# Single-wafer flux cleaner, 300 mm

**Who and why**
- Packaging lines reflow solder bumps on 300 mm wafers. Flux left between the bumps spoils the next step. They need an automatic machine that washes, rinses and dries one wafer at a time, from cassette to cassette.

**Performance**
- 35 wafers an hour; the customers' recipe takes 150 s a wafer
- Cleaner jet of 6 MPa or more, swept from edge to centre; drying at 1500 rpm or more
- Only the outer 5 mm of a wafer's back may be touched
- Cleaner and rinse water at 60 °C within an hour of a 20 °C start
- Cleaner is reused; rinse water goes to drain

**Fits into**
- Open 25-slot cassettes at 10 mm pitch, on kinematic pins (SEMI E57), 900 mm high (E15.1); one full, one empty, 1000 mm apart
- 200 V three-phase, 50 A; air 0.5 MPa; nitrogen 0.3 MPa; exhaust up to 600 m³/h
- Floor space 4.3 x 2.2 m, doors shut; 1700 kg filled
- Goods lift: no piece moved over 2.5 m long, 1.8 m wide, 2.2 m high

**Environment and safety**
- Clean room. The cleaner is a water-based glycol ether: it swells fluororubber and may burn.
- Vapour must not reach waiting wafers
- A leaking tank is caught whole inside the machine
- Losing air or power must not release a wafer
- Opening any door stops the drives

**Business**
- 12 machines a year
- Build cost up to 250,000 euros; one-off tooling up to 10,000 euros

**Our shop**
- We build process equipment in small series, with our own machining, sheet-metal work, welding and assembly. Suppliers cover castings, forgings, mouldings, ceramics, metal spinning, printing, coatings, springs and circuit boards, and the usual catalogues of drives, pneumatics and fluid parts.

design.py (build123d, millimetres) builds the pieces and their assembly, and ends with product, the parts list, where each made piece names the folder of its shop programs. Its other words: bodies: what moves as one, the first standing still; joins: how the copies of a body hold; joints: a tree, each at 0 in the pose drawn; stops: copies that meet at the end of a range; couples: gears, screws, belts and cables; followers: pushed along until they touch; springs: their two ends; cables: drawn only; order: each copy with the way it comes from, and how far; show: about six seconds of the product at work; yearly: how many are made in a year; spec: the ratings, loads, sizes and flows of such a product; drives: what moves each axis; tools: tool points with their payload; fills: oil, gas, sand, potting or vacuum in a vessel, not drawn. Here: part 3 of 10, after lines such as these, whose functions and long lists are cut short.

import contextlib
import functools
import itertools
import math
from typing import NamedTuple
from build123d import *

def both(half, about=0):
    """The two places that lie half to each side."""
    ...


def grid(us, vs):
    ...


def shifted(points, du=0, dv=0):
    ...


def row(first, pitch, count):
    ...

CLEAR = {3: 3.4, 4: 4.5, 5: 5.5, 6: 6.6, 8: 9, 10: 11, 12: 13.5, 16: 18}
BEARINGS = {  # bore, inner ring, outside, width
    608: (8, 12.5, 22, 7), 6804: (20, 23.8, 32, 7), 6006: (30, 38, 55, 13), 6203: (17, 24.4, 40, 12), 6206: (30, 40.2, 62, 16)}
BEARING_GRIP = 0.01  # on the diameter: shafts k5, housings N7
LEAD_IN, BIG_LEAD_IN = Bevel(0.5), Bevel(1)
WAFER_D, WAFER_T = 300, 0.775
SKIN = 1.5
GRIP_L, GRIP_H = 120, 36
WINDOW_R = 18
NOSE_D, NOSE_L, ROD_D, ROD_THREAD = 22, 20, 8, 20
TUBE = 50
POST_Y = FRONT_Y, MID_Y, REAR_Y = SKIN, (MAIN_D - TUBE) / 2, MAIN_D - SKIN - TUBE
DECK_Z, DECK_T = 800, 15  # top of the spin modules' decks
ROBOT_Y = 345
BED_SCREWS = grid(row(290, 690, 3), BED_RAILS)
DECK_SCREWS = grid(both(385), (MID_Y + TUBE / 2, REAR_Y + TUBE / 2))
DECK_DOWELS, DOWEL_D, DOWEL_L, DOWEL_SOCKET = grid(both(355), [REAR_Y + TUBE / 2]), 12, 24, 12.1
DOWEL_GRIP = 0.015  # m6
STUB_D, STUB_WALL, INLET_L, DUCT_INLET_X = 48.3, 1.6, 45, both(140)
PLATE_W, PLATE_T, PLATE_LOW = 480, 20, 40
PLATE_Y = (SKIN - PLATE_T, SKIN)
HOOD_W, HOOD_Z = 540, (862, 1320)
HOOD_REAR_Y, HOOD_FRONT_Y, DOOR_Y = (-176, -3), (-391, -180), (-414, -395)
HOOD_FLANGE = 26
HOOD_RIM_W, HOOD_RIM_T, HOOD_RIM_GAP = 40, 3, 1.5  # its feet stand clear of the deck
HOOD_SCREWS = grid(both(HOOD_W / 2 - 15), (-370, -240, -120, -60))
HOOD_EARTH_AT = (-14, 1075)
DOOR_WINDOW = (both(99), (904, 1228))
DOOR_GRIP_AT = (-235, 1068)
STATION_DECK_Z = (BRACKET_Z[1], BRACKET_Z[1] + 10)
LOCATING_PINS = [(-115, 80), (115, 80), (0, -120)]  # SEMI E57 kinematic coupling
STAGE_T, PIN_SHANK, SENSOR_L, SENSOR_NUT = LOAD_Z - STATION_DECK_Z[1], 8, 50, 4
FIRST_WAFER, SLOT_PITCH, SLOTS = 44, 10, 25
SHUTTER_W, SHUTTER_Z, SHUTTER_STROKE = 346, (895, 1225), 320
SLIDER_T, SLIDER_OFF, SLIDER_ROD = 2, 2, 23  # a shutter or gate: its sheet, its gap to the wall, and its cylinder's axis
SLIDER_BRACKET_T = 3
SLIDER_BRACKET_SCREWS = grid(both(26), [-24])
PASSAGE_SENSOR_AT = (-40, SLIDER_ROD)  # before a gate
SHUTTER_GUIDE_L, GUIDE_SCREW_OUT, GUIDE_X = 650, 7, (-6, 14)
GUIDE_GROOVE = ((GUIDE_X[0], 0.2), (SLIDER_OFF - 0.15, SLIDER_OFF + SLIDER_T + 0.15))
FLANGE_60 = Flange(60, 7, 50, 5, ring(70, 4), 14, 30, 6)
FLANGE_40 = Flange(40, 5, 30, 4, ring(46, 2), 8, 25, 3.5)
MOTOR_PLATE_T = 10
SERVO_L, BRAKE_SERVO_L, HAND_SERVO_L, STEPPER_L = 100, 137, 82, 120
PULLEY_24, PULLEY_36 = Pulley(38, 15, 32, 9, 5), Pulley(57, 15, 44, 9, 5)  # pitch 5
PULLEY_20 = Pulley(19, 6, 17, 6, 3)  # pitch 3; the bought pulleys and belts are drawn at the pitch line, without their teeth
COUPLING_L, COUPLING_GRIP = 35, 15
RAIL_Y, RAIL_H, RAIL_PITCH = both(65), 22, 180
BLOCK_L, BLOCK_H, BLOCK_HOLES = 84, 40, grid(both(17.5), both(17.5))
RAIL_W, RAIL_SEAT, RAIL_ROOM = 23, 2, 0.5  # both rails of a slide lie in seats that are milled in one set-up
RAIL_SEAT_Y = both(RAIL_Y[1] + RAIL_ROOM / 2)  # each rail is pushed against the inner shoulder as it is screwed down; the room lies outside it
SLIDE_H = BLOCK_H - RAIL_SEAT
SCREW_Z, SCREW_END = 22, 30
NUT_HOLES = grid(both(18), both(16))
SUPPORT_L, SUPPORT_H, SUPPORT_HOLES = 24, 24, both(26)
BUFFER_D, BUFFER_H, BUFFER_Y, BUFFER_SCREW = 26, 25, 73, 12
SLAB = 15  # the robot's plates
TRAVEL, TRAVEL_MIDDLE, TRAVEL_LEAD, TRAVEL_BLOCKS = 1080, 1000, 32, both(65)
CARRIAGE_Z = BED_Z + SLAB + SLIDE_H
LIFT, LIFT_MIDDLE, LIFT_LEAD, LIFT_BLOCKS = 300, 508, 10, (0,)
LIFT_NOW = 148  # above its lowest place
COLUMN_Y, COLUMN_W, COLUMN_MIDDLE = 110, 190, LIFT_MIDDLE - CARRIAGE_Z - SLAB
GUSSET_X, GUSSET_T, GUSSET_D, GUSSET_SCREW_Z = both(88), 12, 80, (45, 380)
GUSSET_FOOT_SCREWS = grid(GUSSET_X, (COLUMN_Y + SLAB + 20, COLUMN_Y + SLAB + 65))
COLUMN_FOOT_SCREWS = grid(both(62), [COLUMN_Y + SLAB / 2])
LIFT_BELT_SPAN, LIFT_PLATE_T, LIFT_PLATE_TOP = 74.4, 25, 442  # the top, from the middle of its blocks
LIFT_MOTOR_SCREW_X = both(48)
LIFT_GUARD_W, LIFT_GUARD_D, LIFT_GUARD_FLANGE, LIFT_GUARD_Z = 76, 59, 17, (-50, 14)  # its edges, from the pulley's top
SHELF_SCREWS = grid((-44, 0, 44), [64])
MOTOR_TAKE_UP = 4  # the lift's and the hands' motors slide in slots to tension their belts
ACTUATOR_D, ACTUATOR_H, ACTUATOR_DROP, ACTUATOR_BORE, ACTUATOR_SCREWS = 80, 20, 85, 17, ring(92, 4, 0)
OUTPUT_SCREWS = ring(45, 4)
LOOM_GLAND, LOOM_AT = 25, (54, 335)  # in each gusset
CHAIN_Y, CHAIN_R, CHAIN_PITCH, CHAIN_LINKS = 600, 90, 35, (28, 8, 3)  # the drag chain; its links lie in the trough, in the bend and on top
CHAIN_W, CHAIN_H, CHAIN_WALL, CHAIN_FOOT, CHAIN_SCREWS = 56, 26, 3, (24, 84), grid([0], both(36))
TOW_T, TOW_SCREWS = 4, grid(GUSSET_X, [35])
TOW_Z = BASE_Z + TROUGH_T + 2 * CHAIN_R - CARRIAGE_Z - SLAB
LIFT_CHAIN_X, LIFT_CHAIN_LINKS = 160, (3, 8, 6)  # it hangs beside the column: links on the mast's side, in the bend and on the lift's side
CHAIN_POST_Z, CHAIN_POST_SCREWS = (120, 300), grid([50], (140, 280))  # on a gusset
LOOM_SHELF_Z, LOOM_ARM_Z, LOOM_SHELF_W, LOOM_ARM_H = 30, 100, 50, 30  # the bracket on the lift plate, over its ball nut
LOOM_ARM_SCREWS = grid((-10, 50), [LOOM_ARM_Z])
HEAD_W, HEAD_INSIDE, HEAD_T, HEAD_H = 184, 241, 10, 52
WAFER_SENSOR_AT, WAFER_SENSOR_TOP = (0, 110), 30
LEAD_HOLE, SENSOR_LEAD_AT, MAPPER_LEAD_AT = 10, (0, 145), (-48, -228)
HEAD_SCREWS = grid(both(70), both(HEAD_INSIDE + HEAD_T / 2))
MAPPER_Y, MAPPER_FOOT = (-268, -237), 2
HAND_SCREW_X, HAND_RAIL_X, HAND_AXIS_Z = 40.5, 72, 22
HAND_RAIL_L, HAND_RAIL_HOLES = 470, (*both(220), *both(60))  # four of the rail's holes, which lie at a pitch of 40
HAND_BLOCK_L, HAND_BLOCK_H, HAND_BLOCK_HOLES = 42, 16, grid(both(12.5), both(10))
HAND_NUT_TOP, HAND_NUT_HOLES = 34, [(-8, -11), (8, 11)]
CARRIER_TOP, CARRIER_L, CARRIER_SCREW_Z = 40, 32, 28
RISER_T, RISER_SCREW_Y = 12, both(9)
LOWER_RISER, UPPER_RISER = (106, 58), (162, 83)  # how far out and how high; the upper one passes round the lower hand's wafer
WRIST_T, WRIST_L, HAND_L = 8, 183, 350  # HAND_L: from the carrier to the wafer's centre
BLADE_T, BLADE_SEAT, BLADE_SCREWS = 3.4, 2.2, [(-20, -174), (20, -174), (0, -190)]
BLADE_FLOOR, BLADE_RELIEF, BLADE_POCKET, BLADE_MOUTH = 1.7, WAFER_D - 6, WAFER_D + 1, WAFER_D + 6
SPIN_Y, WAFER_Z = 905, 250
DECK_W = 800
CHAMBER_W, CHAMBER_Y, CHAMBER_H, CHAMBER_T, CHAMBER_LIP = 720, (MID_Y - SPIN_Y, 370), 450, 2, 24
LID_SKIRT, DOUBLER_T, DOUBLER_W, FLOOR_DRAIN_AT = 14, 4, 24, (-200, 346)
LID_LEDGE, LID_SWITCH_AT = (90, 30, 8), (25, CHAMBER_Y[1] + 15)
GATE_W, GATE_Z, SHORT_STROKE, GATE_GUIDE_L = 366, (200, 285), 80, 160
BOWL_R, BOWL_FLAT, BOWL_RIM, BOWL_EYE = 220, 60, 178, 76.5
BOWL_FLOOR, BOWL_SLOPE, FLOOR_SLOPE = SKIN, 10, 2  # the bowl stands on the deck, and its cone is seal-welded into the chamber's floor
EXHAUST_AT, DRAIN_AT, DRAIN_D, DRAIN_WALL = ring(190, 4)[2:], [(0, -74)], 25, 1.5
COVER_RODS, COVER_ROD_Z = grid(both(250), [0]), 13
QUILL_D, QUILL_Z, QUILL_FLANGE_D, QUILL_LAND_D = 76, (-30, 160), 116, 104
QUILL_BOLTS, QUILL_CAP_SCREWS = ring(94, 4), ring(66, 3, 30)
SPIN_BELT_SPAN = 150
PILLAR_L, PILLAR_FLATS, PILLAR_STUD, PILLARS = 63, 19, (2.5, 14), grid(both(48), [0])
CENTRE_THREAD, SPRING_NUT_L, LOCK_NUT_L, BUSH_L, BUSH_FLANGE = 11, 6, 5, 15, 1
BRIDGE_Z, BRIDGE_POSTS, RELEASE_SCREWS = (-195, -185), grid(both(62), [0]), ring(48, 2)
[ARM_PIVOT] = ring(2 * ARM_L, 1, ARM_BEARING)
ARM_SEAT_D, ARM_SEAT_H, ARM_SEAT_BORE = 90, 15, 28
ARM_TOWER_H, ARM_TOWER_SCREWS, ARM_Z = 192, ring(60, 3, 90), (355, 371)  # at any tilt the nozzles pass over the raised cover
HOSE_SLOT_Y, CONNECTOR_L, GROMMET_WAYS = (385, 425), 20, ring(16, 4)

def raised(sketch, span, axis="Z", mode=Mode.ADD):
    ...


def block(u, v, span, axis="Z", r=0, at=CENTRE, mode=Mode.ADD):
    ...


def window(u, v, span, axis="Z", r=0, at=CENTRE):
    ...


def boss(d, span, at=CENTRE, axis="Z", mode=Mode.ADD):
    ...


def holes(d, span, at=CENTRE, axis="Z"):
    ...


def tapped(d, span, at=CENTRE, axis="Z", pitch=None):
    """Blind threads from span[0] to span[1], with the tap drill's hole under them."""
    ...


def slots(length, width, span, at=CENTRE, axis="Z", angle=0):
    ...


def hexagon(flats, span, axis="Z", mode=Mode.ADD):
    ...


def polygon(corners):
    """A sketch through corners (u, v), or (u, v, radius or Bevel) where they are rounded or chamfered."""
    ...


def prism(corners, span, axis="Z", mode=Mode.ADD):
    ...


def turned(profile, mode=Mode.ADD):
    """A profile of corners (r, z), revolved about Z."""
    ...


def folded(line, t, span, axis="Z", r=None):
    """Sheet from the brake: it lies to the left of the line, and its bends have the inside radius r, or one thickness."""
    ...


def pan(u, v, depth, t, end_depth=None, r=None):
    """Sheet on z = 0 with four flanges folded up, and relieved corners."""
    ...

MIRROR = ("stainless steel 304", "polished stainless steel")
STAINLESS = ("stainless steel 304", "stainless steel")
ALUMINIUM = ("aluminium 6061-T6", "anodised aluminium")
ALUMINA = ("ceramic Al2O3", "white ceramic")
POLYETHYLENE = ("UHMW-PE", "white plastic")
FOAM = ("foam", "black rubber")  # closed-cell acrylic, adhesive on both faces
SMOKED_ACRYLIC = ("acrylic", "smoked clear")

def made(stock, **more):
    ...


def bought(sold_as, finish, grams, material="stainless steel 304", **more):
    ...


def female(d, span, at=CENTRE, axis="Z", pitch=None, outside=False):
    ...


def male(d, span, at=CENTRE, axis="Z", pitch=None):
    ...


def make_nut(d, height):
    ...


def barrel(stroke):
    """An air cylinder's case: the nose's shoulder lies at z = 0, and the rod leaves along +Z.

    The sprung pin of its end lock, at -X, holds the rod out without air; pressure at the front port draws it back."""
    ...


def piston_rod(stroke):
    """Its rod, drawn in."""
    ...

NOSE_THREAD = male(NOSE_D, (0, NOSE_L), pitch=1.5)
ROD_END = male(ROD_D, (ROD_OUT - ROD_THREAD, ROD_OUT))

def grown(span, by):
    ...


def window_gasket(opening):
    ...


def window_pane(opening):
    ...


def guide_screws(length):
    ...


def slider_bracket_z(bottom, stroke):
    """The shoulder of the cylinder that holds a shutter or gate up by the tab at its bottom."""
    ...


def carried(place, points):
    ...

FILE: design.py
def barrel_sensor(nut_top):
    """Its face lies at z = 0."""
    with BuildPart() as sensor:
        boss(12, (10 - SENSOR_L, 0))
        boss(8, (-SENSOR_L, 0))
        hexagon(17, (nut_top - SENSOR_NUT, nut_top))  # the lock nut is drawn in one with it
    return sensor.part


@bought("capacitive proximity sensor M12x1 with lock nut, 24 V", "stainless steel", 30, threads=male(12, (0, -1 - STAGE_T), pitch=1))
def make_cassette_sensor():
    return barrel_sensor(-1 - STAGE_T)


@bought("reflective laser sensor M12x1 with lock nut, 24 V", "stainless steel", 30, threads=male(12, (-WAFER_SENSOR_TOP, 10 - SENSOR_L), pitch=1))
def make_wafer_sensor():
    """Looks up. One rides under the hands; one before each cassette and each gate sees whether the hand that passes carries a wafer."""
    return barrel_sensor(SENSOR_NUT - WAFER_SENSOR_TOP)


@bought("inductive safety switch M12x1 with lock nut, 24 V", "stainless steel", 30, threads=male(12, (0, 1 - LID_LEDGE[2]), pitch=1))
def make_lid_switch():
    return barrel_sensor(1 - LID_LEDGE[2])


@bought("thin hexagon nut M11x1, 17 across flats, 5 high", "stainless steel", 6, threads=female(CENTRE_THREAD, (0, LOCK_NUT_L), pitch=1))
def make_fine_lock_nut():
    return make_nut(CENTRE_THREAD, LOCK_NUT_L)


def hood_shell(span):
    half, (low, high) = HOOD_W / 2, HOOD_Z
    folded([(half - HOOD_FLANGE, low), (half, low), (half, high), (-half, high), (-half, low), (HOOD_FLANGE - half, low)], SKIN, span, "Y")
    holes(CLEAR[4], (low, low + SKIN), [(x, y) for x, y in HOOD_SCREWS if span[0] < y < span[1]])


@made(MIRROR)
def make_front_hood():
    with BuildPart() as hood:
        hood_shell(HOOD_FRONT_Y)
    return hood.part


@made(STAINLESS)
def make_hood_rim():
    """A portal welded into the front hood's mouth, behind the door, whose weight then racks the hood by 0.2."""
    half, low, high = HOOD_W / 2 - SKIN, STATION_DECK_Z[1] + HOOD_RIM_GAP, HOOD_Z[1] - SKIN
    right = [(half, high, SKIN), (half, low), (half - HOOD_RIM_W, low), (half - HOOD_RIM_W, high - HOOD_RIM_W, 20)]
    with BuildPart() as rim:
        prism(right + [(-x, *rest) for x, *rest in right[::-1]], (0, HOOD_RIM_T), "Y")
    return rim.part


@made(MIRROR)
def make_rear_hood():
    """Its roof is notched round the port plate."""
    half = HOOD_W / 2
    with BuildPart() as hood:
        hood_shell(HOOD_REAR_Y)
        window(both(PLATE_W / 2 + 1), (PLATE_Y[0] - 1, 0), (HOOD_Z[1] - SKIN, HOOD_Z[1]))
        holes(CLEAR[4], (-half, SKIN - half), [HOOD_EARTH_AT], "X")
    return hood.part


@bought("self-adhesive rubber bumper 50 x 18 x 9", "black rubber", 9, "rubber EPDM")
def make_hood_bumper():
    with BuildPart() as bumper:
        prism([(-25, 0), (25, 0), (22, 9, 4), (-22, 9, 4)], both(9), "X")
    return bumper.part


@made(MIRROR)
def make_hood_door():
    """Lies on its face, so x runs to the left."""
    with BuildPart() as door:
        pan(both(HOOD_W / 2), HOOD_Z, DOOR_Y[1] - DOOR_Y[0], SKIN)
        window(*DOOR_WINDOW, (0, SKIN), r=WINDOW_R)
        holes(CLEAR[4], (0, SKIN), grid([-DOOR_GRIP_AT[0]], both(GRIP_L / 2, DOOR_GRIP_AT[1])))
    return door.part


@made(FOAM)
def make_door_window_gasket():
    return window_gasket(DOOR_WINDOW)


@made(SMOKED_ACRYLIC)
def make_door_window():
    return window_pane(DOOR_WINDOW)


def slider(width, height):
    """A shutter or gate before a wall at y = 0, with a tab at its bottom for the cylinder's rod."""
    with BuildPart() as plate:
        block(both(width / 2), (8, height), (SLIDER_OFF, SLIDER_OFF + SLIDER_T), "Y", r=3)
        folded([(SLIDER_OFF, 10), (SLIDER_OFF, 0), (SLIDER_ROD + 12, 0)], SLIDER_T, both(20), "X")
        holes(CLEAR[8], (0, SLIDER_T), [(0, SLIDER_ROD)])
    return plate.part


def slider_guide(length):
    """The slider's edge lies at x = 0."""
    with BuildPart() as guide:
        block(GUIDE_X, (0, 8), (0, length))
        window(*GUIDE_GROOVE, (0, length))
        holes(CLEAR[4], (0, 8), grid([GUIDE_SCREW_OUT], guide_screws(length)), "Y")
    return guide.part


@made(MIRROR)
def make_shutter():
    return slider(SHUTTER_W, SHUTTER_Z[1] - SHUTTER_Z[0])


@made(POLYETHYLENE)
def make_shutter_guide():
    return slider_guide(SHUTTER_GUIDE_L)


@made(STAINLESS, threads=female(12, (0, SLIDER_BRACKET_T), [PASSAGE_SENSOR_AT], pitch=1))
def make_cylinder_bracket():
    t = SLIDER_BRACKET_T
    with BuildPart() as bracket:
        folded([(SLIDER_ROD + 18, t), (0, t), (0, -34)], t, (-54, 36), "X")
        holes(12, (0, t), [PASSAGE_SENSOR_AT])
        holes(NOSE_D + 0.5, (0, t), [(0, SLIDER_ROD)])
        holes(CLEAR[4], (0, t), SLIDER_BRACKET_SCREWS, "Y")
    return bracket.part


@bought("open cassette for 25 wafers of 300 mm", "#2b2b2e plastic", 2600, "PEEK ESD")
def make_cassette():
    """On the load plane, about the wafers' axis; they leave along +Y."""
    top = FIRST_WAFER + SLOTS * SLOT_PITCH + 6
    bore = WAFER_D + 2.5
    with BuildSketch() as free:
        Circle(bore / 2)
        Rectangle(bore, bore, align=(Align.CENTER, Align.MIN))
    with BuildPart() as cassette:
        block(both(20), (-90, 50), (20, top), at=grid(both(148), [0]))
        raised(free.sketch, (20, top), mode=Mode.SUBTRACT)
        block(both(9), (-2, 0), (-60, 50), "Y", at=grid(both(147), row(FIRST_WAFER, SLOT_PITCH, SLOTS)))
        block(both(168), (-150, 110), (4, 20), r=15)
        block(both(168), (-150, 110), (top, top + 8), r=15)
        for x, y in LOCATING_PINS:
            groove = Plane((x, y, 0), x_dir=(-y, x, 0), z_dir=(x, y, 0)) * polygon([(-14.5, 0), (14.5, 0), (0, 14.5)])
            extrude(groove, 28, both=True, mode=Mode.SUBTRACT)
    return cassette.part


@bought("silicon wafer 300 mm, bumped", "#55607a metal", 128, "silicon", prop=True)
def make_wafer():
    edge = WAFER_D / 2
    with BuildPart() as wafer:
        boss(WAFER_D, (0, WAFER_T))
        prism([(0, edge - 1), (2, edge + 1), (-2, edge + 1)], (0, WAFER_T), mode=Mode.SUBTRACT)
    return wafer.part


# ======================================================================================================================
# Motors, belts and couplings
# ======================================================================================================================
def motor_case(flange, length, tapped_face=False):
    """Its face lies at z = 0, and the shaft leaves along +Z."""
    half = flange.square / 2
    with BuildPart() as case:
        block(both(half), both(half), (22 - length, 0), r=4)
        window(both(0.9 * flange.screw + 0.5), both(0.9 * flange.screw + 0.5), (-length, -flange.t),
            at=grid(both(half - 0.9 * flange.screw), both(half - 0.9 * flange.screw)))
        boss(flange.square - 6, (-length, 22 - length))
        block(both(8), (half, half + 8), (26 - length, 46 - length))
        boss(flange.pilot - 0.04, (0, 2.5))
        holes(flange.screw if tapped_face else CLEAR[flange.screw], (-flange.t, 0), flange.screws)
        holes(flange.shaft_d + 0.1, (-30, 2.5))
    return case.part


def motor_shaft(flange):
    with BuildPart() as shaft:
        boss(flange.shaft_d, (-30, flange.shaft_l))
        window((flange.flat, flange.shaft_d), both(flange.shaft_d), (5, flange.shaft_l))
    return shaft.part


def motor_seat(flange, span, at=(0, 0), axis="Z"):
    holes(flange.pilot, span, [at], axis)
    holes(flange.screw, span, shifted(flange.screws, *at), axis)


def sliding_seat(flange, span, at=(0, 0), angle=0):
    """Slots for a motor's pilot and screws, along its belt."""
    for width, places in ((flange.pilot + 0.2, [at]), (CLEAR[flange.screw], shifted(flange.screws, *at))):
        slots(width + MOTOR_TAKE_UP, width, span, places, angle=angle)


def face_threads(flange):
    return female(flange.screw, (0, -flange.t), flange.screws)


SERVO = "AC servo motor 200 V 400 W, 1.27 N m, absolute encoder"
BRAKE_SERVO = "AC servo motor 200 V 400 W, 1.27 N m, absolute encoder and brake, tapped face"
HAND_SERVO = "AC servo motor 200 V 100 W, 0.32 N m, absolute encoder, tapped face"
STEPPER = "geared stepper motor 24 V 60 W, 30:1, 4 N m, absolute sensor"


@bought(SERVO, "black paint", 1200, "aluminium A380")
def make_servo_case():
    return motor_case(FLANGE_60, SERVO_L)


@bought(SERVO, "steel", 70, "steel C45")
def make_servo_shaft():
    return motor_shaft(FLANGE_60)


@bought(BRAKE_SERVO, "black paint", 1600, "aluminium A380", threads=face_threads(FLANGE_60))
def make_lift_motor_case():
    return motor_case(FLANGE_60, BRAKE_SERVO_L, tapped_face=True)


@bought(BRAKE_SERVO, "steel", 70, "steel C45")
def make_lift_motor_shaft():
    return motor_shaft(FLANGE_60)


@bought(HAND_SERVO, "black paint", 480, "aluminium A380", threads=face_threads(FLANGE_40))
def make_hand_motor_case():
    return motor_case(FLANGE_40, HAND_SERVO_L, tapped_face=True)


@bought(HAND_SERVO, "steel", 20, "steel C45")
def make_hand_motor_shaft():
    return motor_shaft(FLANGE_40)


@bought(STEPPER, "black paint", 1200, "aluminium A380")
def make_arm_motor_case():
    return motor_case(FLANGE_60, STEPPER_L)


@bought(STEPPER, "steel", 70, "steel C45")
def make_arm_motor_shaft():
    return motor_shaft(FLANGE_60)


def pulley(size, bore, key=None):
    """Its hub begins at z = 0; the set screw comes from +X, and a keyway lies at +Y."""
    end = size.hub_l + size.belt_w + 2
    with BuildPart() as wheel:
        boss(size.hub_d, (0, size.hub_l))
        boss(size.d, (size.hub_l, end))
        boss(size.d + 5, (size.hub_l, size.hub_l + 0.7))
        boss(size.d + 5, (end - 0.7, end))
        holes(bore, (0, end))
        holes(size.screw, (0, size.hub_d), [(0, size.hub_l / 2)], "X")
        if key:
            window(both(key[0] / 2), (0, bore / 2 + key[0] - key[1] + 0.3), (0, end))
    return wheel.part


def hub_thread(size, bore):
    return female(size.screw, (size.hub_d / 2, bore / 2), [(0, size.hub_l / 2)], "X")


def belt(driver, driven, span, t):
    """Round the driver at the origin and the driven wheel at x = span."""
    with BuildPart() as loop:
        for grow, mode in ((t, Mode.ADD), (0, Mode.SUBTRACT)):
            small, large = driver.d / 2 + grow, driven.d / 2 + grow
            lean = (small - large) / span
            rise = math.sqrt(1 - lean ** 2)
            with BuildSketch(Plane.XY.offset(driver.hub_l + 1)):
                with BuildLine():
                    a = ThreePointArc((small * lean, small * rise), (-small, 0), (small * lean, -small * rise))
                    b = ThreePointArc((span + large * lean, -large * rise), (span + large, 0), (span + large * lean, large * rise))
                    Line(a @ 1, b @ 0)
                    Line(b @ 1, a @ 0)
                make_face()
            extrude(amount=driver.belt_w, mode=mode)
    return loop.part


@bought("timing pulley 24 teeth, pitch 5, bore 14", "aluminium", 60, ALUMINIUM[0], threads=hub_thread(PULLEY_24, FLANGE_60.shaft_d))
def make_motor_pulley():
    return pulley(PULLEY_24, FLANGE_60.shaft_d)


@bought("timing pulley 36 teeth, pitch 5, bore 10", "aluminium", 150, ALUMINIUM[0], threads=hub_thread(PULLEY_36, 10))
def make_lift_pulley():
    return pulley(PULLEY_36, 10)


@bought("timing pulley 20 teeth, pitch 3, bore 8", "aluminium", 8, ALUMINIUM[0], threads=hub_thread(PULLEY_20, FLANGE_40.shaft_d))
def make_hand_pulley():
    return pulley(PULLEY_20, FLANGE_40.shaft_d)


@bought("timing belt 300 x 15, pitch 5", "black rubber", 18, "rubber CR")
def make_lift_belt():
    return belt(PULLEY_24, PULLEY_36, LIFT_BELT_SPAN, 2.4)


@bought("timing belt 141 x 6, pitch 3", "black rubber", 2, "rubber CR")
def make_hand_belt():
    return belt(PULLEY_20, PULLEY_20, HAND_SCREW_X, 1.4)


@bought("disc coupling 30, clamp hubs 14 and 10", "aluminium", 55, ALUMINIUM[0])
def make_coupling():
    with BuildPart() as coupling:
        boss(30, (0, COUPLING_GRIP))
        boss(26, (COUPLING_GRIP, COUPLING_L - COUPLING_GRIP))
        boss(30, (COUPLING_L - COUPLING_GRIP, COUPLING_L))
        holes(10, (0, COUPLING_L))
        holes(FLANGE_60.shaft_d, (0, COUPLING_GRIP + 1))
    return coupling.part


# ======================================================================================================================
# Robot. A slide's parts run along X about its middle, on a mounting face at z = 0.
# ======================================================================================================================
class Slide(NamedTuple):
    """Two rails, a ball screw and two buffers for a stroke, with the places of the blocks on the carriage."""
    stroke: float
    blocks: tuple

    @property
    def reach(self):
        return self.stroke / 2 + self.blocks[-1] + BLOCK_L / 2

    @property
    def rail_holes(self):
        count = int((2 * self.reach - 20) // RAIL_PITCH)
        return row(-count * RAIL_PITCH / 2, RAIL_PITCH, count + 1)

    @property
    def seat(self):
        """The length, width and corner radius of a rail's seat."""
        return 2 * (self.reach + 4), RAIL_W + RAIL_ROOM, 4.5

    @property
    def buffers(self):
        return grid(both(self.reach + BUFFER_D / 2), [BUFFER_Y])

    @property
    def supports(self):
        return both(self.reach + 4 + SUPPORT_L / 2)

    @property
    def screw_tip(self):
        return self.supports[0] - SUPPORT_L / 2 - SCREW_END

    @property
    def taps(self):
        return grid(self.rail_holes, RAIL_Y) + grid(self.supports, SUPPORT_HOLES)

    @property
    def block_screws(self):
        return [place for x, y in grid(self.blocks, RAIL_Y) for place in shifted(BLOCK_HOLES, x, y)]


TRAVEL_SLIDE, LIFT_SLIDE = Slide(TRAVEL, TRAVEL_BLOCKS), Slide(LIFT, LIFT_BLOCKS)
TRAVEL_MOTOR_X = TRAVEL_SLIDE.screw_tip - (COUPLING_L - 2 * COUPLING_GRIP) - FLANGE_60.shaft_l
BED_END_SCREWS = grid(both(42), [-SLAB / 2])
LIFT_PULLEY_Z = LIFT_MIDDLE + LIFT_SLIDE.screw_tip + SCREW_END - 3 - CARRIAGE_Z - SLAB  # its top, over the carriage
LIFT_SCREW_Y = COLUMN_Y - SCREW_Z
LIFT_MOTOR_SCREWS = grid(LIFT_MOTOR_SCREW_X, [LIFT_PULLEY_Z + 1 + MOTOR_PLATE_T / 2])
LIFT_PLATE_Y = COLUMN_Y - SLIDE_H - LIFT_PLATE_T / 2
GUIDE_25, GUIDE_15 = "linear ball guide size 25 with wipers", "miniature linear ball guide size 15"


def upright(points):
    """A slide's places, with its X turned up."""
    return [(-v, u) for u, v in points]


def rail_section(width, height, play=0):
    half, top = width / 2 + play, height + play
    right = [(half, 0), (half, 0.4 * height), (half - 0.12 * width, 0.5 * height), (half - 0.12 * width, 0.65 * height), (half, 0.75 * height), (half, top)]
    return right + [(-u, v) for u, v in right[::-1]]


def rail(slide):
    with BuildPart() as bar:
        prism(rail_section(RAIL_W, RAIL_H), both(slide.reach - 1), "X")
        holes(7, (0, RAIL_H), grid(slide.rail_holes, [0]))
        holes(11, (RAIL_H - 9, RAIL_H), grid(slide.rail_holes, [0]))
    return bar.part


def ball_screw(slide):
    shoulder = slide.supports[1] - SUPPORT_L / 2
    with BuildPart() as screw:
        boss(16, both(shoulder), axis="X")
        boss(12, both(shoulder + SUPPORT_L), axis="X")
        boss(10, (slide.screw_tip, 0), axis="X")
        window(both(5), (4.5, 6), (slide.screw_tip, slide.screw_tip + SCREW_END - 2), "X")
    return screw.part


def ball_nut():
    top = SLIDE_H - SCREW_Z
    with BuildPart() as body:
        block(both(28), both(21), both(top))
        holes(16.1, both(28), axis="X")
        holes(5, (top - 10, top), NUT_HOLES)
    return body.part


NUT_THREADS = female(5, (SLIDE_H - SCREW_Z, SLIDE_H - SCREW_Z - 10), NUT_HOLES)


@bought(GUIDE_25, "stainless steel", 4150, "stainless steel 440C")
def make_travel_rail():
    return rail(TRAVEL_SLIDE)


@bought(GUIDE_25, "stainless steel", 1200, "stainless steel 440C")
def make_lift_rail():
    return rail(LIFT_SLIDE)


@bought(GUIDE_25, "stainless steel", 510, "stainless steel 440C", threads=female(6, (BLOCK_H, BLOCK_H - 10), BLOCK_HOLES))
def make_guide_block():
    with BuildPart() as carriage:
        block(both(29), both(24), (5.5, BLOCK_H))
        block(both(BLOCK_L / 2), both(23), (5.5, BLOCK_H - 4))
        prism(rail_section(RAIL_W, RAIL_H, 0.04), both(BLOCK_L / 2), "X", Mode.SUBTRACT)
        holes(6, (BLOCK_H - 10, BLOCK_H), BLOCK_HOLES)
    return carriage.part


@bought("ball screw 16 x 32 with block nut", "stainless steel", 2050, "stainless steel 440C")
def make_travel_screw():
    return ball_screw(TRAVEL_SLIDE)


@bought("ball screw 16 x 32 with block nut", "stainless steel", 450, "stainless steel 440C", threads=NUT_THREADS)
def make_travel_nut():
    return ball_nut()


@bought("ball screw 16 x 10 with block nut", "stainless steel", 670, "stainless steel 440C")
def make_lift_screw():
    return ball_screw(LIFT_SLIDE)


@bought("ball screw 16 x 10 with block nut", "stainless steel", 450, "stainless steel 440C", threads=NUT_THREADS)
def make_lift_nut():
    return ball_nut()


SUPPORT = "angular contact bearing support unit 12 with locking collar"


@bought(SUPPORT, "blackened steel", 300, "steel C45")
def make_support_housing():
    with BuildPart() as housing:
        block(both(SUPPORT_L / 2), both(35), (0, SUPPORT_H))
        block(both(SUPPORT_L / 2), both(18), (0, SLIDE_H - 1))
        holes(18.1, both(SUPPORT_L / 2), [(0, SCREW_Z)], "X")
        holes(CLEAR[6], (0, SUPPORT_H), grid([0], SUPPORT_HOLES))
    return housing.part


@bought(SUPPORT, "steel", 26, "bearing steel 100Cr6")
def make_support_inner_ring():
    with BuildPart() as race:
        boss(18, both(SUPPORT_L / 2), [(0, SCREW_Z)], "X")
        holes(12, both(SUPPORT_L / 2), [(0, SCREW_Z)], "X")
    return race.part


@bought("urethane stop buffer 26 x 25 on a steel core of 18 with stud M12x15", "#c9a227 plastic", 70, "rubber PU", threads=male(BUFFER_SCREW, (0, -15)))
def make_stop_buffer():
    with BuildPart() as buffer:
        boss(BUFFER_D, (0, BUFFER_H))
        boss(BUFFER_SCREW, (-15, 0))
        hexagon(8, (BUFFER_H - 6, BUFFER_H), mode=Mode.SUBTRACT)
    return buffer.part


@made(ALUMINIUM)
def make_track_bed():
    start, (length, width, corner) = TRAVEL_MOTOR_X + MOTOR_PLATE_T, TRAVEL_SLIDE.seat
    with BuildPart() as bed:
        block((start, TRAVEL_SLIDE.supports[1] + 25), both(140), (-SLAB, 0))
        window(both(length / 2), both(width / 2), (-RAIL_SEAT, 0), r=corner, at=grid([0], RAIL_SEAT_Y))
        holes(6, (-SLAB, 0), TRAVEL_SLIDE.taps)
        holes(BUFFER_SCREW, (-SLAB, 0), TRAVEL_SLIDE.buffers)
        holes(CLEAR[6], (-SLAB, 0), shifted(BED_SCREWS, -TRAVEL_MIDDLE, -ROBOT_Y))
        tapped(6, (start, start + 16), BED_END_SCREWS, "X")
    return bed.part


@made(ALUMINIUM)
def make_travel_motor_plate():
    span = (0, MOTOR_PLATE_T)
    with BuildPart() as plate:
        block(both(52), (1 - SLAB, SCREW_Z + 35), span, "X", r=3)
        motor_seat(FLANGE_60, span, (0, SCREW_Z), "X")
        holes(CLEAR[6], span, BED_END_SCREWS, "X")
    return plate.part

@made(ALUMINIUM)
def make_carriage_plate():
    feet = COLUMN_FOOT_SCREWS + GUSSET_FOOT_SCREWS
    with BuildPart() as plate:
        block(both(110), (-100, COLUMN_Y + SLAB + GUSSET_D), (0, SLAB), r=8)
        holes(CLEAR[6], (0, SLAB), TRAVEL_SLIDE.block_screws + feet)
        holes(11, (SLAB - 3, SLAB), TRAVEL_SLIDE.block_screws)
        holes(CLEAR[5], (0, SLAB), NUT_HOLES)
        holes(10, (SLAB - 3, SLAB), NUT_HOLES)
    return plate.part


@made(ALUMINIUM)
def make_column():
    """Stands on z = 0; the lift's rails lie on its face at y = 0."""
    middle, (length, width, corner) = COLUMN_MIDDLE, LIFT_SLIDE.seat
    with BuildPart() as column:
        block(both(COLUMN_W / 2), (0, middle + LIFT_SLIDE.supports[1] + SUPPORT_L / 2), (0, SLAB), "Y")
        window(both(36), (-10, LIFT_PULLEY_Z), (0, SLAB), "Y", r=7)
        window(both(width / 2), both(length / 2), (0, RAIL_SEAT), "Y", corner, grid(RAIL_SEAT_Y, [middle]))
        holes(6, (0, SLAB), shifted(upright(LIFT_SLIDE.taps), 0, middle), "Y")
        holes(BUFFER_SCREW, (0, SLAB), shifted(upright(LIFT_SLIDE.buffers), 0, middle), "Y")
        holes(CLEAR[6], (0, SLAB), grid(GUSSET_X, GUSSET_SCREW_Z), "Y")
        holes(11, (0, 6.5), grid(GUSSET_X, GUSSET_SCREW_Z), "Y")
        holes(CLEAR[5], (0, SLAB), LIFT_MOTOR_SCREWS, "Y")
        tapped(6, (0, 18), shifted(COLUMN_FOOT_SCREWS, 0, -COLUMN_Y))
    return column.part


@made(ALUMINIUM, threads=female(LOOM_GLAND, both(GUSSET_T / 2), [LOOM_AT], "X", 1.5))
def make_column_gusset():
    with BuildPart() as gusset:
        prism([(0, 0), (GUSSET_D, 0), (GUSSET_D, 335, 20), (25, 420, 10), (0, 420)], both(GUSSET_T / 2), "X")
        holes(LOOM_GLAND, both(GUSSET_T / 2), [LOOM_AT], "X")
        holes(5, both(GUSSET_T / 2), CHAIN_POST_SCREWS, "X")
        tapped(6, (0, 16), grid([0], GUSSET_SCREW_Z), "Y")
        tapped(5, (GUSSET_D, GUSSET_D - 15), [(0, TOW_SCREWS[0][1])], "Y")
        tapped(6, (0, 18), [(0, y - COLUMN_Y - SLAB) for _, y in GUSSET_FOOT_SCREWS[:2]])
    return gusset.part


TOW_FACE = COLUMN_Y + SLAB + GUSSET_D


@made(STAINLESS)
def make_tow_bracket():
    """On the gussets' backs: it carries the drag chain's moving end."""
    middle = CHAIN_Y - ROBOT_Y
    with BuildPart() as bracket:
        folded([(middle + CHAIN_FOOT[1] / 2 + 2, TOW_Z), (TOW_FACE, TOW_Z), (TOW_FACE, 22)], TOW_T, grown(GUSSET_X, 10), "X")
        holes(CLEAR[5], (TOW_FACE, TOW_FACE + TOW_T), TOW_SCREWS, "Y")
        holes(4, (TOW_Z - TOW_T, TOW_Z), shifted(CHAIN_SCREWS, 0, middle))
    return bracket.part


DRAG_CHAIN = "clean-room drag chain, inside 44 x 20, pitch 35, radius 90, 39 links, with end brackets and tie-wrap combs"


def chain_links(pivots):
    """Links from an end bracket at the origin through the pivots (x, z); their cheeks lie outside and inside in turn."""
    half = CHAIN_W / 2
    with BuildPart() as chain:
        block(both(CHAIN_FOOT[0] / 2), both(CHAIN_FOOT[1] / 2), (0, CHAIN_WALL))
        holes(CLEAR[4], (0, CHAIN_WALL), CHAIN_SCREWS)
        for k, (start, end) in enumerate(itertools.pairwise(Vector(x, z + CHAIN_H / 2) for x, z in pivots)):
            link, outside = Plane((start + end) / 2, x_dir=end - start).location, half - k % 2 * CHAIN_WALL
            with BuildSketch(mode=Mode.PRIVATE) as cheek, Locations(link):
                SlotCenterToCenter((end - start).length, CHAIN_H - 1)
            with BuildSketch(mode=Mode.PRIVATE) as bars, Locations(link), GridLocations(0, CHAIN_H - CHAIN_WALL, 1, 2):
                Rectangle(CHAIN_PITCH - CHAIN_H, CHAIN_WALL)
            raised(bars.sketch, both(outside), "Y")
            for side in (-1, 1):
                raised(cheek.sketch, (side * outside, side * (outside - CHAIN_WALL)), "Y")
    return chain.part


@bought(DRAG_CHAIN, "black plastic", 490, "PA6-GF30")
def make_drag_chain_run():
    """The links that lie in the trough, from the fixed end."""
    return chain_links(grid(row(0, CHAIN_PITCH, CHAIN_LINKS[0] + 1), [0]))


@bought(DRAG_CHAIN, "black plastic", 200, "PA6-GF30")
def make_drag_chain_loop():
    """The upper links and the bend, from the moving end."""
    _, bent, upper = CHAIN_LINKS
    bend = [(CHAIN_R * math.sin(angle), CHAIN_R * math.cos(angle)) for angle in row(0, math.pi / bent, bent + 1)]
    return chain_links(grid(row(0, CHAIN_PITCH, upper), [0]) + shifted(bend, upper * CHAIN_PITCH, -CHAIN_R))


LIFT_CHAIN = "clean-room drag chain, inside 44 x 20, pitch 35, radius 90, 17 links, with end brackets and tie-wrap combs"
LIFT_FACE = LIFT_PLATE_Y - LIFT_PLATE_T / 2
LIFT_CHAIN_Y = (LIFT_FACE - TOW_T + 2 * CHAIN_R, LIFT_FACE - TOW_T)  # the faces that its fixed and its moving end lie on
LIFT_CHAIN_Z = [COLUMN_MIDDLE + LIFT_NOW - LIFT / 2 + LOOM_ARM_Z + (links - LIFT_CHAIN_LINKS[2]) * CHAIN_PITCH for links in LIFT_CHAIN_LINKS[::2]]
LIFT_CHAIN_REACH = LIFT_CHAIN_X + CHAIN_FOOT[1] / 2 + 3


@bought(LIFT_CHAIN, "black plastic", 200, "PA6-GF30")
def make_lift_chain_loop():
    """The links on the mast's side and the bend, from the fixed end."""
    hanging, bent, _ = LIFT_CHAIN_LINKS
    bend = [(CHAIN_R * math.sin(angle), -CHAIN_R * math.cos(angle)) for angle in row(0, math.pi / bent, bent + 1)]
    return chain_links(grid(row(0, CHAIN_PITCH, hanging), [0]) + shifted(bend, hanging * CHAIN_PITCH, CHAIN_R))


@bought(LIFT_CHAIN, "black plastic", 115, "PA6-GF30")
def make_lift_chain_run():
    """The links on the lift's side, from the moving end."""
    return chain_links(grid(row(0, CHAIN_PITCH, LIFT_CHAIN_LINKS[2] + 1), [0]))


@made(STAINLESS)
def make_chain_post():
    """An angle on the right gusset: it carries the lift chain's fixed end, and backs the links under it."""
    side, back = GUSSET_X[1] + GUSSET_T / 2, LIFT_CHAIN_Y[0] + TOW_T
    screws = shifted(CHAIN_POST_SCREWS, COLUMN_Y + SLAB)
    with BuildPart() as post:
        folded([(LIFT_CHAIN_REACH, back), (side, back), (side, screws[0][0] - 12)], TOW_T, CHAIN_POST_Z)
        holes(CLEAR[5], (side, side + TOW_T), screws, "X")
        holes(4, (back - TOW_T, back), shifted(upright(CHAIN_SCREWS), LIFT_CHAIN_X, LIFT_CHAIN_Z[0]), "Y")
    return post.part


@made(STAINLESS, threads=female(LOOM_GLAND, (LOOM_SHELF_Z, LOOM_SHELF_Z + TOW_T), pitch=1.5))
def make_loom_bracket():
    """On the lift plate's face. Its arm carries the lift chain's moving end, and its shelf a gland on the turn's axis."""
    half, arm, span = LOOM_SHELF_W / 2, both(LOOM_ARM_H / 2, LOOM_ARM_Z), (LIFT_FACE - TOW_T, LIFT_FACE)
    with BuildPart() as bracket:
        folded([(-half, LOOM_SHELF_Z), (LIFT_FACE, LOOM_SHELF_Z), (LIFT_FACE, arm[1])], TOW_T, both(half), "X")
        block((half, LIFT_CHAIN_REACH), arm, span, "Y")
        holes(LOOM_GLAND, (LOOM_SHELF_Z, LOOM_SHELF_Z + TOW_T))
        holes(CLEAR[5], span, LOOM_ARM_SCREWS, "Y")
        holes(4, span, shifted(upright(CHAIN_SCREWS), LIFT_CHAIN_X, LOOM_ARM_Z), "Y")
    return bracket.part


@made(STAINLESS)
def make_lift_guard():
    """Round the lift screw's pulley, on the column's face at y = 0. Its slots go under the motor plate's screws, and its floor catches the belt's dust."""
    half, reach = LIFT_GUARD_W / 2, LIFT_GUARD_W / 2 + LIFT_GUARD_FLANGE
    low, high = (LIFT_PULLEY_Z + z for z in LIFT_GUARD_Z)
    with BuildPart() as guard:
        folded([(-reach, -SKIN), (-half, -SKIN), (-half, -LIFT_GUARD_D), (half, -LIFT_GUARD_D), (half, -SKIN), (reach, -SKIN)], SKIN, (low + 2 * SKIN, high))
        folded([(-LIFT_GUARD_D, high), (-LIFT_GUARD_D, low), (-SKIN, low)], SKIN, both(half - 2 * SKIN), "X")
        slots(CLEAR[5] + 20, CLEAR[5], (-SKIN, 0), shifted(LIFT_MOTOR_SCREWS, 0, 10), "Y", 90)
    return guard.part


@made(ALUMINIUM)
def make_lift_motor_plate():
    """About the motor's axis."""
    edge = COLUMN_Y + SLAB - LIFT_SCREW_Y - LIFT_BELT_SPAN
    with BuildPart() as plate:
        block(both(55), (edge, 38), (0, MOTOR_PLATE_T))
        sliding_seat(FLANGE_60, (0, MOTOR_PLATE_T), angle=90)
        tapped(5, (edge, edge + 16), grid(LIFT_MOTOR_SCREW_X, [MOTOR_PLATE_T / 2]), "Y")
    return plate.part


@made(ALUMINIUM)
def make_lift_plate():
    """About its ball nut. With a hand out, the head's 11 N m bend it by 0.4 mrad, which is 0.3 at the fork's tip."""
    span = both(LIFT_PLATE_T / 2)
    with BuildPart() as plate:
        prism([(-92, -35, 8), (92, -35, 8), (92, 60, 20), (55, 200, 20), (55, LIFT_PLATE_TOP), (-55, LIFT_PLATE_TOP), (-55, 200, 20), (-92, 60, 20)], span, "Y")
        holes(CLEAR[6], span, upright(LIFT_SLIDE.block_screws), "Y")
        holes(11, (span[0], span[0] + 3), upright(LIFT_SLIDE.block_screws), "Y")
        holes(CLEAR[5], span, upright(NUT_HOLES), "Y")
        holes(10, (span[0], span[0] + 3), upright(NUT_HOLES), "Y")
        tapped(5, (span[0], span[0] + 14), LOOM_ARM_SCREWS, "Y")
        tapped(6, (LIFT_PLATE_TOP, LIFT_PLATE_TOP - 18), shifted(SHELF_SCREWS, 0, -LIFT_PLATE_Y))
    return plate.part


@made(ALUMINIUM)
def make_turn_shelf():
    back = LIFT_PLATE_Y + LIFT_PLATE_T / 2
    with BuildPart() as shelf:
        prism([(-55, -55, 30), (55, -55, 30), (55, back), (-55, back)], (0, SLAB))
        holes(ACTUATOR_D, (0, SLAB))
        holes(4, (0, SLAB), ACTUATOR_SCREWS)
        holes(CLEAR[6], (0, SLAB), SHELF_SCREWS)
    return shelf.part


ACTUATOR = "hollow-shaft servo actuator size 20, bore 17, strain wave 50:1, crossed roller bearing, 200 V 200 W, absolute encoder"


@bought(ACTUATOR, "black paint", 1650, ALUMINIUM[0])
def make_turn_actuator_case():
    """Its flange stands on z = 0."""
    with BuildPart() as case:
        boss(ACTUATOR_D - 0.04, (-ACTUATOR_DROP, 0))
        boss(ACTUATOR_D + 24, (0, 8))
        holes(CLEAR[4], (0, 8), ACTUATOR_SCREWS)
        holes(56.1, (-14, 8))
        holes(ACTUATOR_BORE + 4.1, (-ACTUATOR_DROP, 0))
    return case.part


@bought(ACTUATOR, "steel", 550, "bearing steel 100Cr6", threads=female(5, (ACTUATOR_H, ACTUATOR_H - 12), OUTPUT_SCREWS))
def make_turn_actuator_output():
    """Its sleeve turns with it, and keeps the cables off the rotor."""
    with BuildPart() as output:
        boss(56, (-14, ACTUATOR_H))
        boss(ACTUATOR_BORE + 4, (-ACTUATOR_DROP, 0))
        holes(ACTUATOR_BORE, (-ACTUATOR_DROP, ACTUATOR_H))
        holes(28, (ACTUATOR_H - 8, ACTUATOR_H))
        holes(5, (ACTUATOR_H - 12, ACTUATOR_H), OUTPUT_SCREWS)
    return output.part


@made(ALUMINIUM, threads=female(LOOM_GLAND, (-HEAD_T, 0), pitch=1.5) + female(12, (-HEAD_T, 0), [WAFER_SENSOR_AT], pitch=1))
def make_head_base():
    span = (-HEAD_T, 0)
    with BuildPart() as base:
        block(both(HEAD_W / 2), both(HEAD_INSIDE + HEAD_T), span)
        holes(CLEAR[5], span, OUTPUT_SCREWS)
        holes(CLEAR[4], span, HEAD_SCREWS)
        holes(3, span, grid(both(HAND_RAIL_X), HAND_RAIL_HOLES))
        holes(LOOM_GLAND, span)
        holes(LEAD_HOLE, span, [SENSOR_LEAD_AT])
        holes(12, span, [WAFER_SENSOR_AT])
    return base.part


@made(ALUMINIUM)
def make_head_end_plate():
    """Seen from outside, its inner face at z = 0: it carries a motor and one bearing of each hand's screw, which is held between the two plates' shoulders."""
    _, _, outside, width = BEARINGS[608]
    seats = grid(both(HAND_SCREW_X), [HAND_AXIS_Z])
    edge_screws = [(x, HEAD_T / 2) for x, _ in HEAD_SCREWS[::2]]
    with BuildPart() as plate:
        block(both(HEAD_W / 2), (0, HEAD_H), (0, HEAD_T))
        sliding_seat(FLANGE_40, (0, HEAD_T), (0, HAND_AXIS_Z))
        holes(18, (0, HEAD_T), seats)
        holes(outside - BEARING_GRIP, (0, width), seats)
        tapped(4, (0, 12), edge_screws, "Y")
        tapped(4, (HEAD_H, HEAD_H - 10), edge_screws, "Y")
    return plate.part


@made(MIRROR)
def make_head_cover():
    with BuildPart() as cover:
        pan(both(HEAD_W / 2 + 4), both(HEAD_INSIDE + FLANGE_40.shaft_l + 3), 27, SKIN, 56)
        holes(CLEAR[4], (0, SKIN), HEAD_SCREWS)
        holes(16, (0, SKIN), carried(Rot(180, 0, 0), [WAFER_SENSOR_AT]))
        holes(LEAD_HOLE, (0, SKIN), carried(Rot(180, 0, 0), [MAPPER_LEAD_AT]))
    return cover.part


@bought("FOOT 10x5", "black rubber", 0.4, "rubber")
def make_stop_pad():
    with BuildPart() as pad:
        turned([(0, -5), (4.2, -5), (5, 0), (0, 0)])
    return pad.part


@bought(GUIDE_15, "steel", 500, "stainless steel 440C")
def make_hand_rail():
    with BuildPart() as bar:
        prism(rail_section(15, 10), both(HAND_RAIL_L / 2), "Y")
        holes(3.5, (0, 10), grid([0], HAND_RAIL_HOLES))
        holes(6, (5.5, 10), grid([0], HAND_RAIL_HOLES))
    return bar.part


@bought(GUIDE_15, "steel", 60, "stainless steel 440C", threads=female(3, (HAND_BLOCK_H, HAND_BLOCK_H - 5), HAND_BLOCK_HOLES))
def make_hand_block():
    with BuildPart() as carriage:
        block(both(16), both(HAND_BLOCK_L / 2), (4, HAND_BLOCK_H))
        prism(rail_section(15, 10, 0.04), both(HAND_BLOCK_L / 2), "Y", Mode.SUBTRACT)
        holes(3, (HAND_BLOCK_H - 5, HAND_BLOCK_H), HAND_BLOCK_HOLES)
    return carriage.part


@bought("ball screw 10 x 20 with block nut", "stainless steel", 300, "stainless steel 440C")
def make_hand_screw():
    """Along Z about its middle; the pulley goes on its upper end."""
    outside = HEAD_INSIDE + HEAD_T
    with BuildPart() as screw:
        boss(10, both(HEAD_INSIDE))
        boss(8 + BEARING_GRIP / 2, both(HEAD_INSIDE + BEARINGS[608][3]))
        boss(8, (-outside, HEAD_INSIDE + FLANGE_40.shaft_l))
        window((FLANGE_40.flat, 5), both(5), (outside + 0.5, outside + 20))
    return screw.part


@bought("ball screw 10 x 20 with block nut", "stainless steel", 130, "stainless steel 440C", threads=female(3, (HAND_NUT_TOP, HAND_NUT_TOP - 7), HAND_NUT_HOLES))
def make_hand_nut():
    with BuildPart() as body:
        block(both(12), both(18), both(HAND_NUT_TOP - HAND_AXIS_Z, HAND_AXIS_Z))
        chamfer(body.edges().filter_by(Axis.Y), 1.5)
        holes(10.1, both(18), [(0, HAND_AXIS_Z)], "Y")
        holes(3, (HAND_NUT_TOP - 7, HAND_NUT_TOP), HAND_NUT_HOLES)
    return body.part


def carrier(riser):
    """Joins block and nut, and reaches out under the cover's edge and up to the wrist."""
    out, high = riser
    inner, outer = both(RISER_T / 2, out)
    near, far = both(17, HAND_RAIL_X)
    with BuildPart() as body:
        prism([(HAND_SCREW_X - 14, HAND_NUT_TOP), (near, HAND_NUT_TOP, 4.5), (near, HAND_BLOCK_H), (outer, HAND_BLOCK_H, 3), (outer, high), (inner, high),
               (inner, HAND_BLOCK_H + 8, 4.5), (far, HAND_BLOCK_H + 8, 4.5), (far, CARRIER_TOP), (HAND_SCREW_X - 14, CARRIER_TOP)], both(CARRIER_L / 2), "Y")
        holes(CLEAR[3], (0, CARRIER_TOP), shifted(HAND_BLOCK_HOLES, HAND_RAIL_X) + shifted(HAND_NUT_HOLES, HAND_SCREW_X))
        holes(6, (CARRIER_SCREW_Z, CARRIER_TOP), shifted(HAND_BLOCK_HOLES, HAND_RAIL_X))
        tapped(5, (high, high - 12), grid([out], RISER_SCREW_Y))
    return body.part


def wrist(out):
    side, half = math.copysign(1, out), CARRIER_L / 2
    tip = out + side * RISER_T / 2
    with BuildPart() as plate:
        prism([(tip, -half), (tip, half), (side * 30, half + 30, 20), (side * 30, WRIST_L), (-side * 30, WRIST_L), (-side * 30, -half, 20)], (0, WRIST_T))
        holes(CLEAR[5], (0, WRIST_T), grid([out], RISER_SCREW_Y))
        holes(3, (0, WRIST_T), shifted(BLADE_SCREWS, 0, HAND_L))
    return plate.part


@made(ALUMINIUM)
def make_lower_carrier():
    return carrier(LOWER_RISER)


@made(ALUMINIUM)
def make_upper_carrier():
    return carrier(UPPER_RISER)


@made(ALUMINIUM)
def make_lower_wrist():
    return wrist(LOWER_RISER[0])


@made(ALUMINIUM)
def make_upper_wrist():
    return wrist(-UPPER_RISER[0])


BLADE_HOLLOW = [(0, BLADE_FLOOR), (BLADE_RELIEF / 2, BLADE_FLOOR), (BLADE_RELIEF / 2, BLADE_SEAT), (BLADE_POCKET / 2, BLADE_SEAT), (BLADE_MOUTH / 2, BLADE_T)]


@made(ALUMINA)
def make_wafer_fork():
    """About the wafer's centre. A wafer that lies up to 3 off slides down the pocket's cone onto the seat, which touches only the outer 3 of its back."""
    right = [(30, -197, 3), (85, -140, 20), (85, 136, 3), (55, 151, 3), (55, -45, 40)]
    with BuildPart() as fork:
        prism(right + [(-x, y, r) for x, y, r in right[::-1]], (0, BLADE_T))
        turned([*BLADE_HOLLOW, (0, BLADE_T)], Mode.SUBTRACT)
        holes(CLEAR[3], (0, BLADE_T), BLADE_SCREWS)
    return fork.part


@bought("reflective laser wafer mapping sensor on a steel foot, 24 V", "black plastic", 90, "PBT-GF30")
def make_mapping_sensor():
    """On the head's cover, looking backward: the lift runs it past the wafers' edges, and it finds empty, doubled and crossed slots."""
    back, front = MAPPER_Y
    with BuildPart() as sensor:
        block(both(78), (back + 12, front), (0, MAPPER_FOOT), r=3)
        block(both(30), MAPPER_Y, (0, 22), r=2)
        window(both(22), (9, 17), (back, back + 1), "Y", r=2)
        holes(CLEAR[4], (0, MAPPER_FOOT), HEAD_SCREWS[::2])
    return sensor.part


# ======================================================================================================================
# Spin module
# ======================================================================================================================
GATE_GUIDE_Z = GATE_Z[1] - GATE_GUIDE_L
GATE_SCREWS = shifted(grid(both(GATE_W / 2 + GUIDE_SCREW_OUT), guide_screws(GATE_GUIDE_L)), 0, GATE_GUIDE_Z) + shifted(SLIDER_BRACKET_SCREWS, 0,
    slider_bracket_z(GATE_Z[0], SHORT_STROKE))
ARM_FOOT_SCREWS = shifted(ARM_TOWER_SCREWS, *ARM_PIVOT)
SPIN_MOTOR_AT = (0, SPIN_BELT_SPAN)
PILLAR_TAPS = [place for motor in (SPIN_MOTOR_AT, ARM_PIVOT) for place in shifted(PILLARS, *motor)] + BRIDGE_POSTS
SHORT_CYLINDER = "air cylinder ISO 6432 20x80 with spring-applied end lock and reed switches"


@bought(SHORT_CYLINDER, "stainless steel", 190, threads=NOSE_THREAD)
def make_short_cylinder_case():
    return barrel(SHORT_STROKE)


@bought(SHORT_CYLINDER, "chrome", 75, threads=ROD_END)
def make_short_cylinder_rod():
    return piston_rod(SHORT_STROKE)


def floor_passages(span, play):
    """What passes through bowl and deck alike."""
    holes(STUB_D + play, span, EXHAUST_AT)
    holes(DRAIN_D + play, span, DRAIN_AT)


@made(ALUMINIUM, threads=female(8, (-DECK_T, 0), PILLAR_TAPS) + female(NOSE_D, (-DECK_T, 0), COVER_RODS, pitch=1.5))
def make_module_deck():
    span = (-DECK_T, 0)
    with BuildPart() as deck:
        block(both(DECK_W / 2), (CHAMBER_Y[0], REAR_Y + TUBE - 4 - SPIN_Y), span, r=6)
        holes(QUILL_D, span)
        floor_passages(span, 3.7)
        holes(DRAIN_D + 7, span, [FLOOR_DRAIN_AT])
        holes(ARM_SEAT_BORE, span, [ARM_PIVOT])
        holes(NOSE_D, span, COVER_RODS)
        holes(8, span, PILLAR_TAPS)
        holes(6, span, QUILL_BOLTS + ARM_FOOT_SCREWS)
        holes(DOWEL_D, span, shifted(DECK_DOWELS, 0, -SPIN_Y))
        holes(CLEAR[6], span, shifted(DECK_SCREWS, 0, -SPIN_Y))
        holes(10, span, grid(both(DECK_W / 2 - 20), (-120, 300)))  # for eye bolts
        window(both(40, ARM_PIVOT[0]), HOSE_SLOT_Y, span, r=15)  # for the arm's hoses
    return deck.part


@bought("ISO8734 12x24", "stainless steel", 21, "stainless steel 420")
def make_deck_dowel():
    r = (DOWEL_D + DOWEL_GRIP) / 2
    with BuildPart() as dowel:
        turned([(0, -DOWEL_L), (r, -DOWEL_L, LEAD_IN), (r, 0, LEAD_IN), (0, 0)])
    return dowel.part


BOWL_FALL, FLOOR_FALL = (math.tan(math.radians(slope)) for slope in (BOWL_SLOPE, FLOOR_SLOPE))
BOWL_DRAIN_Z = BOWL_FLOOR + (math.hypot(*DRAIN_AT[0]) - BOWL_FLAT) * BOWL_FALL
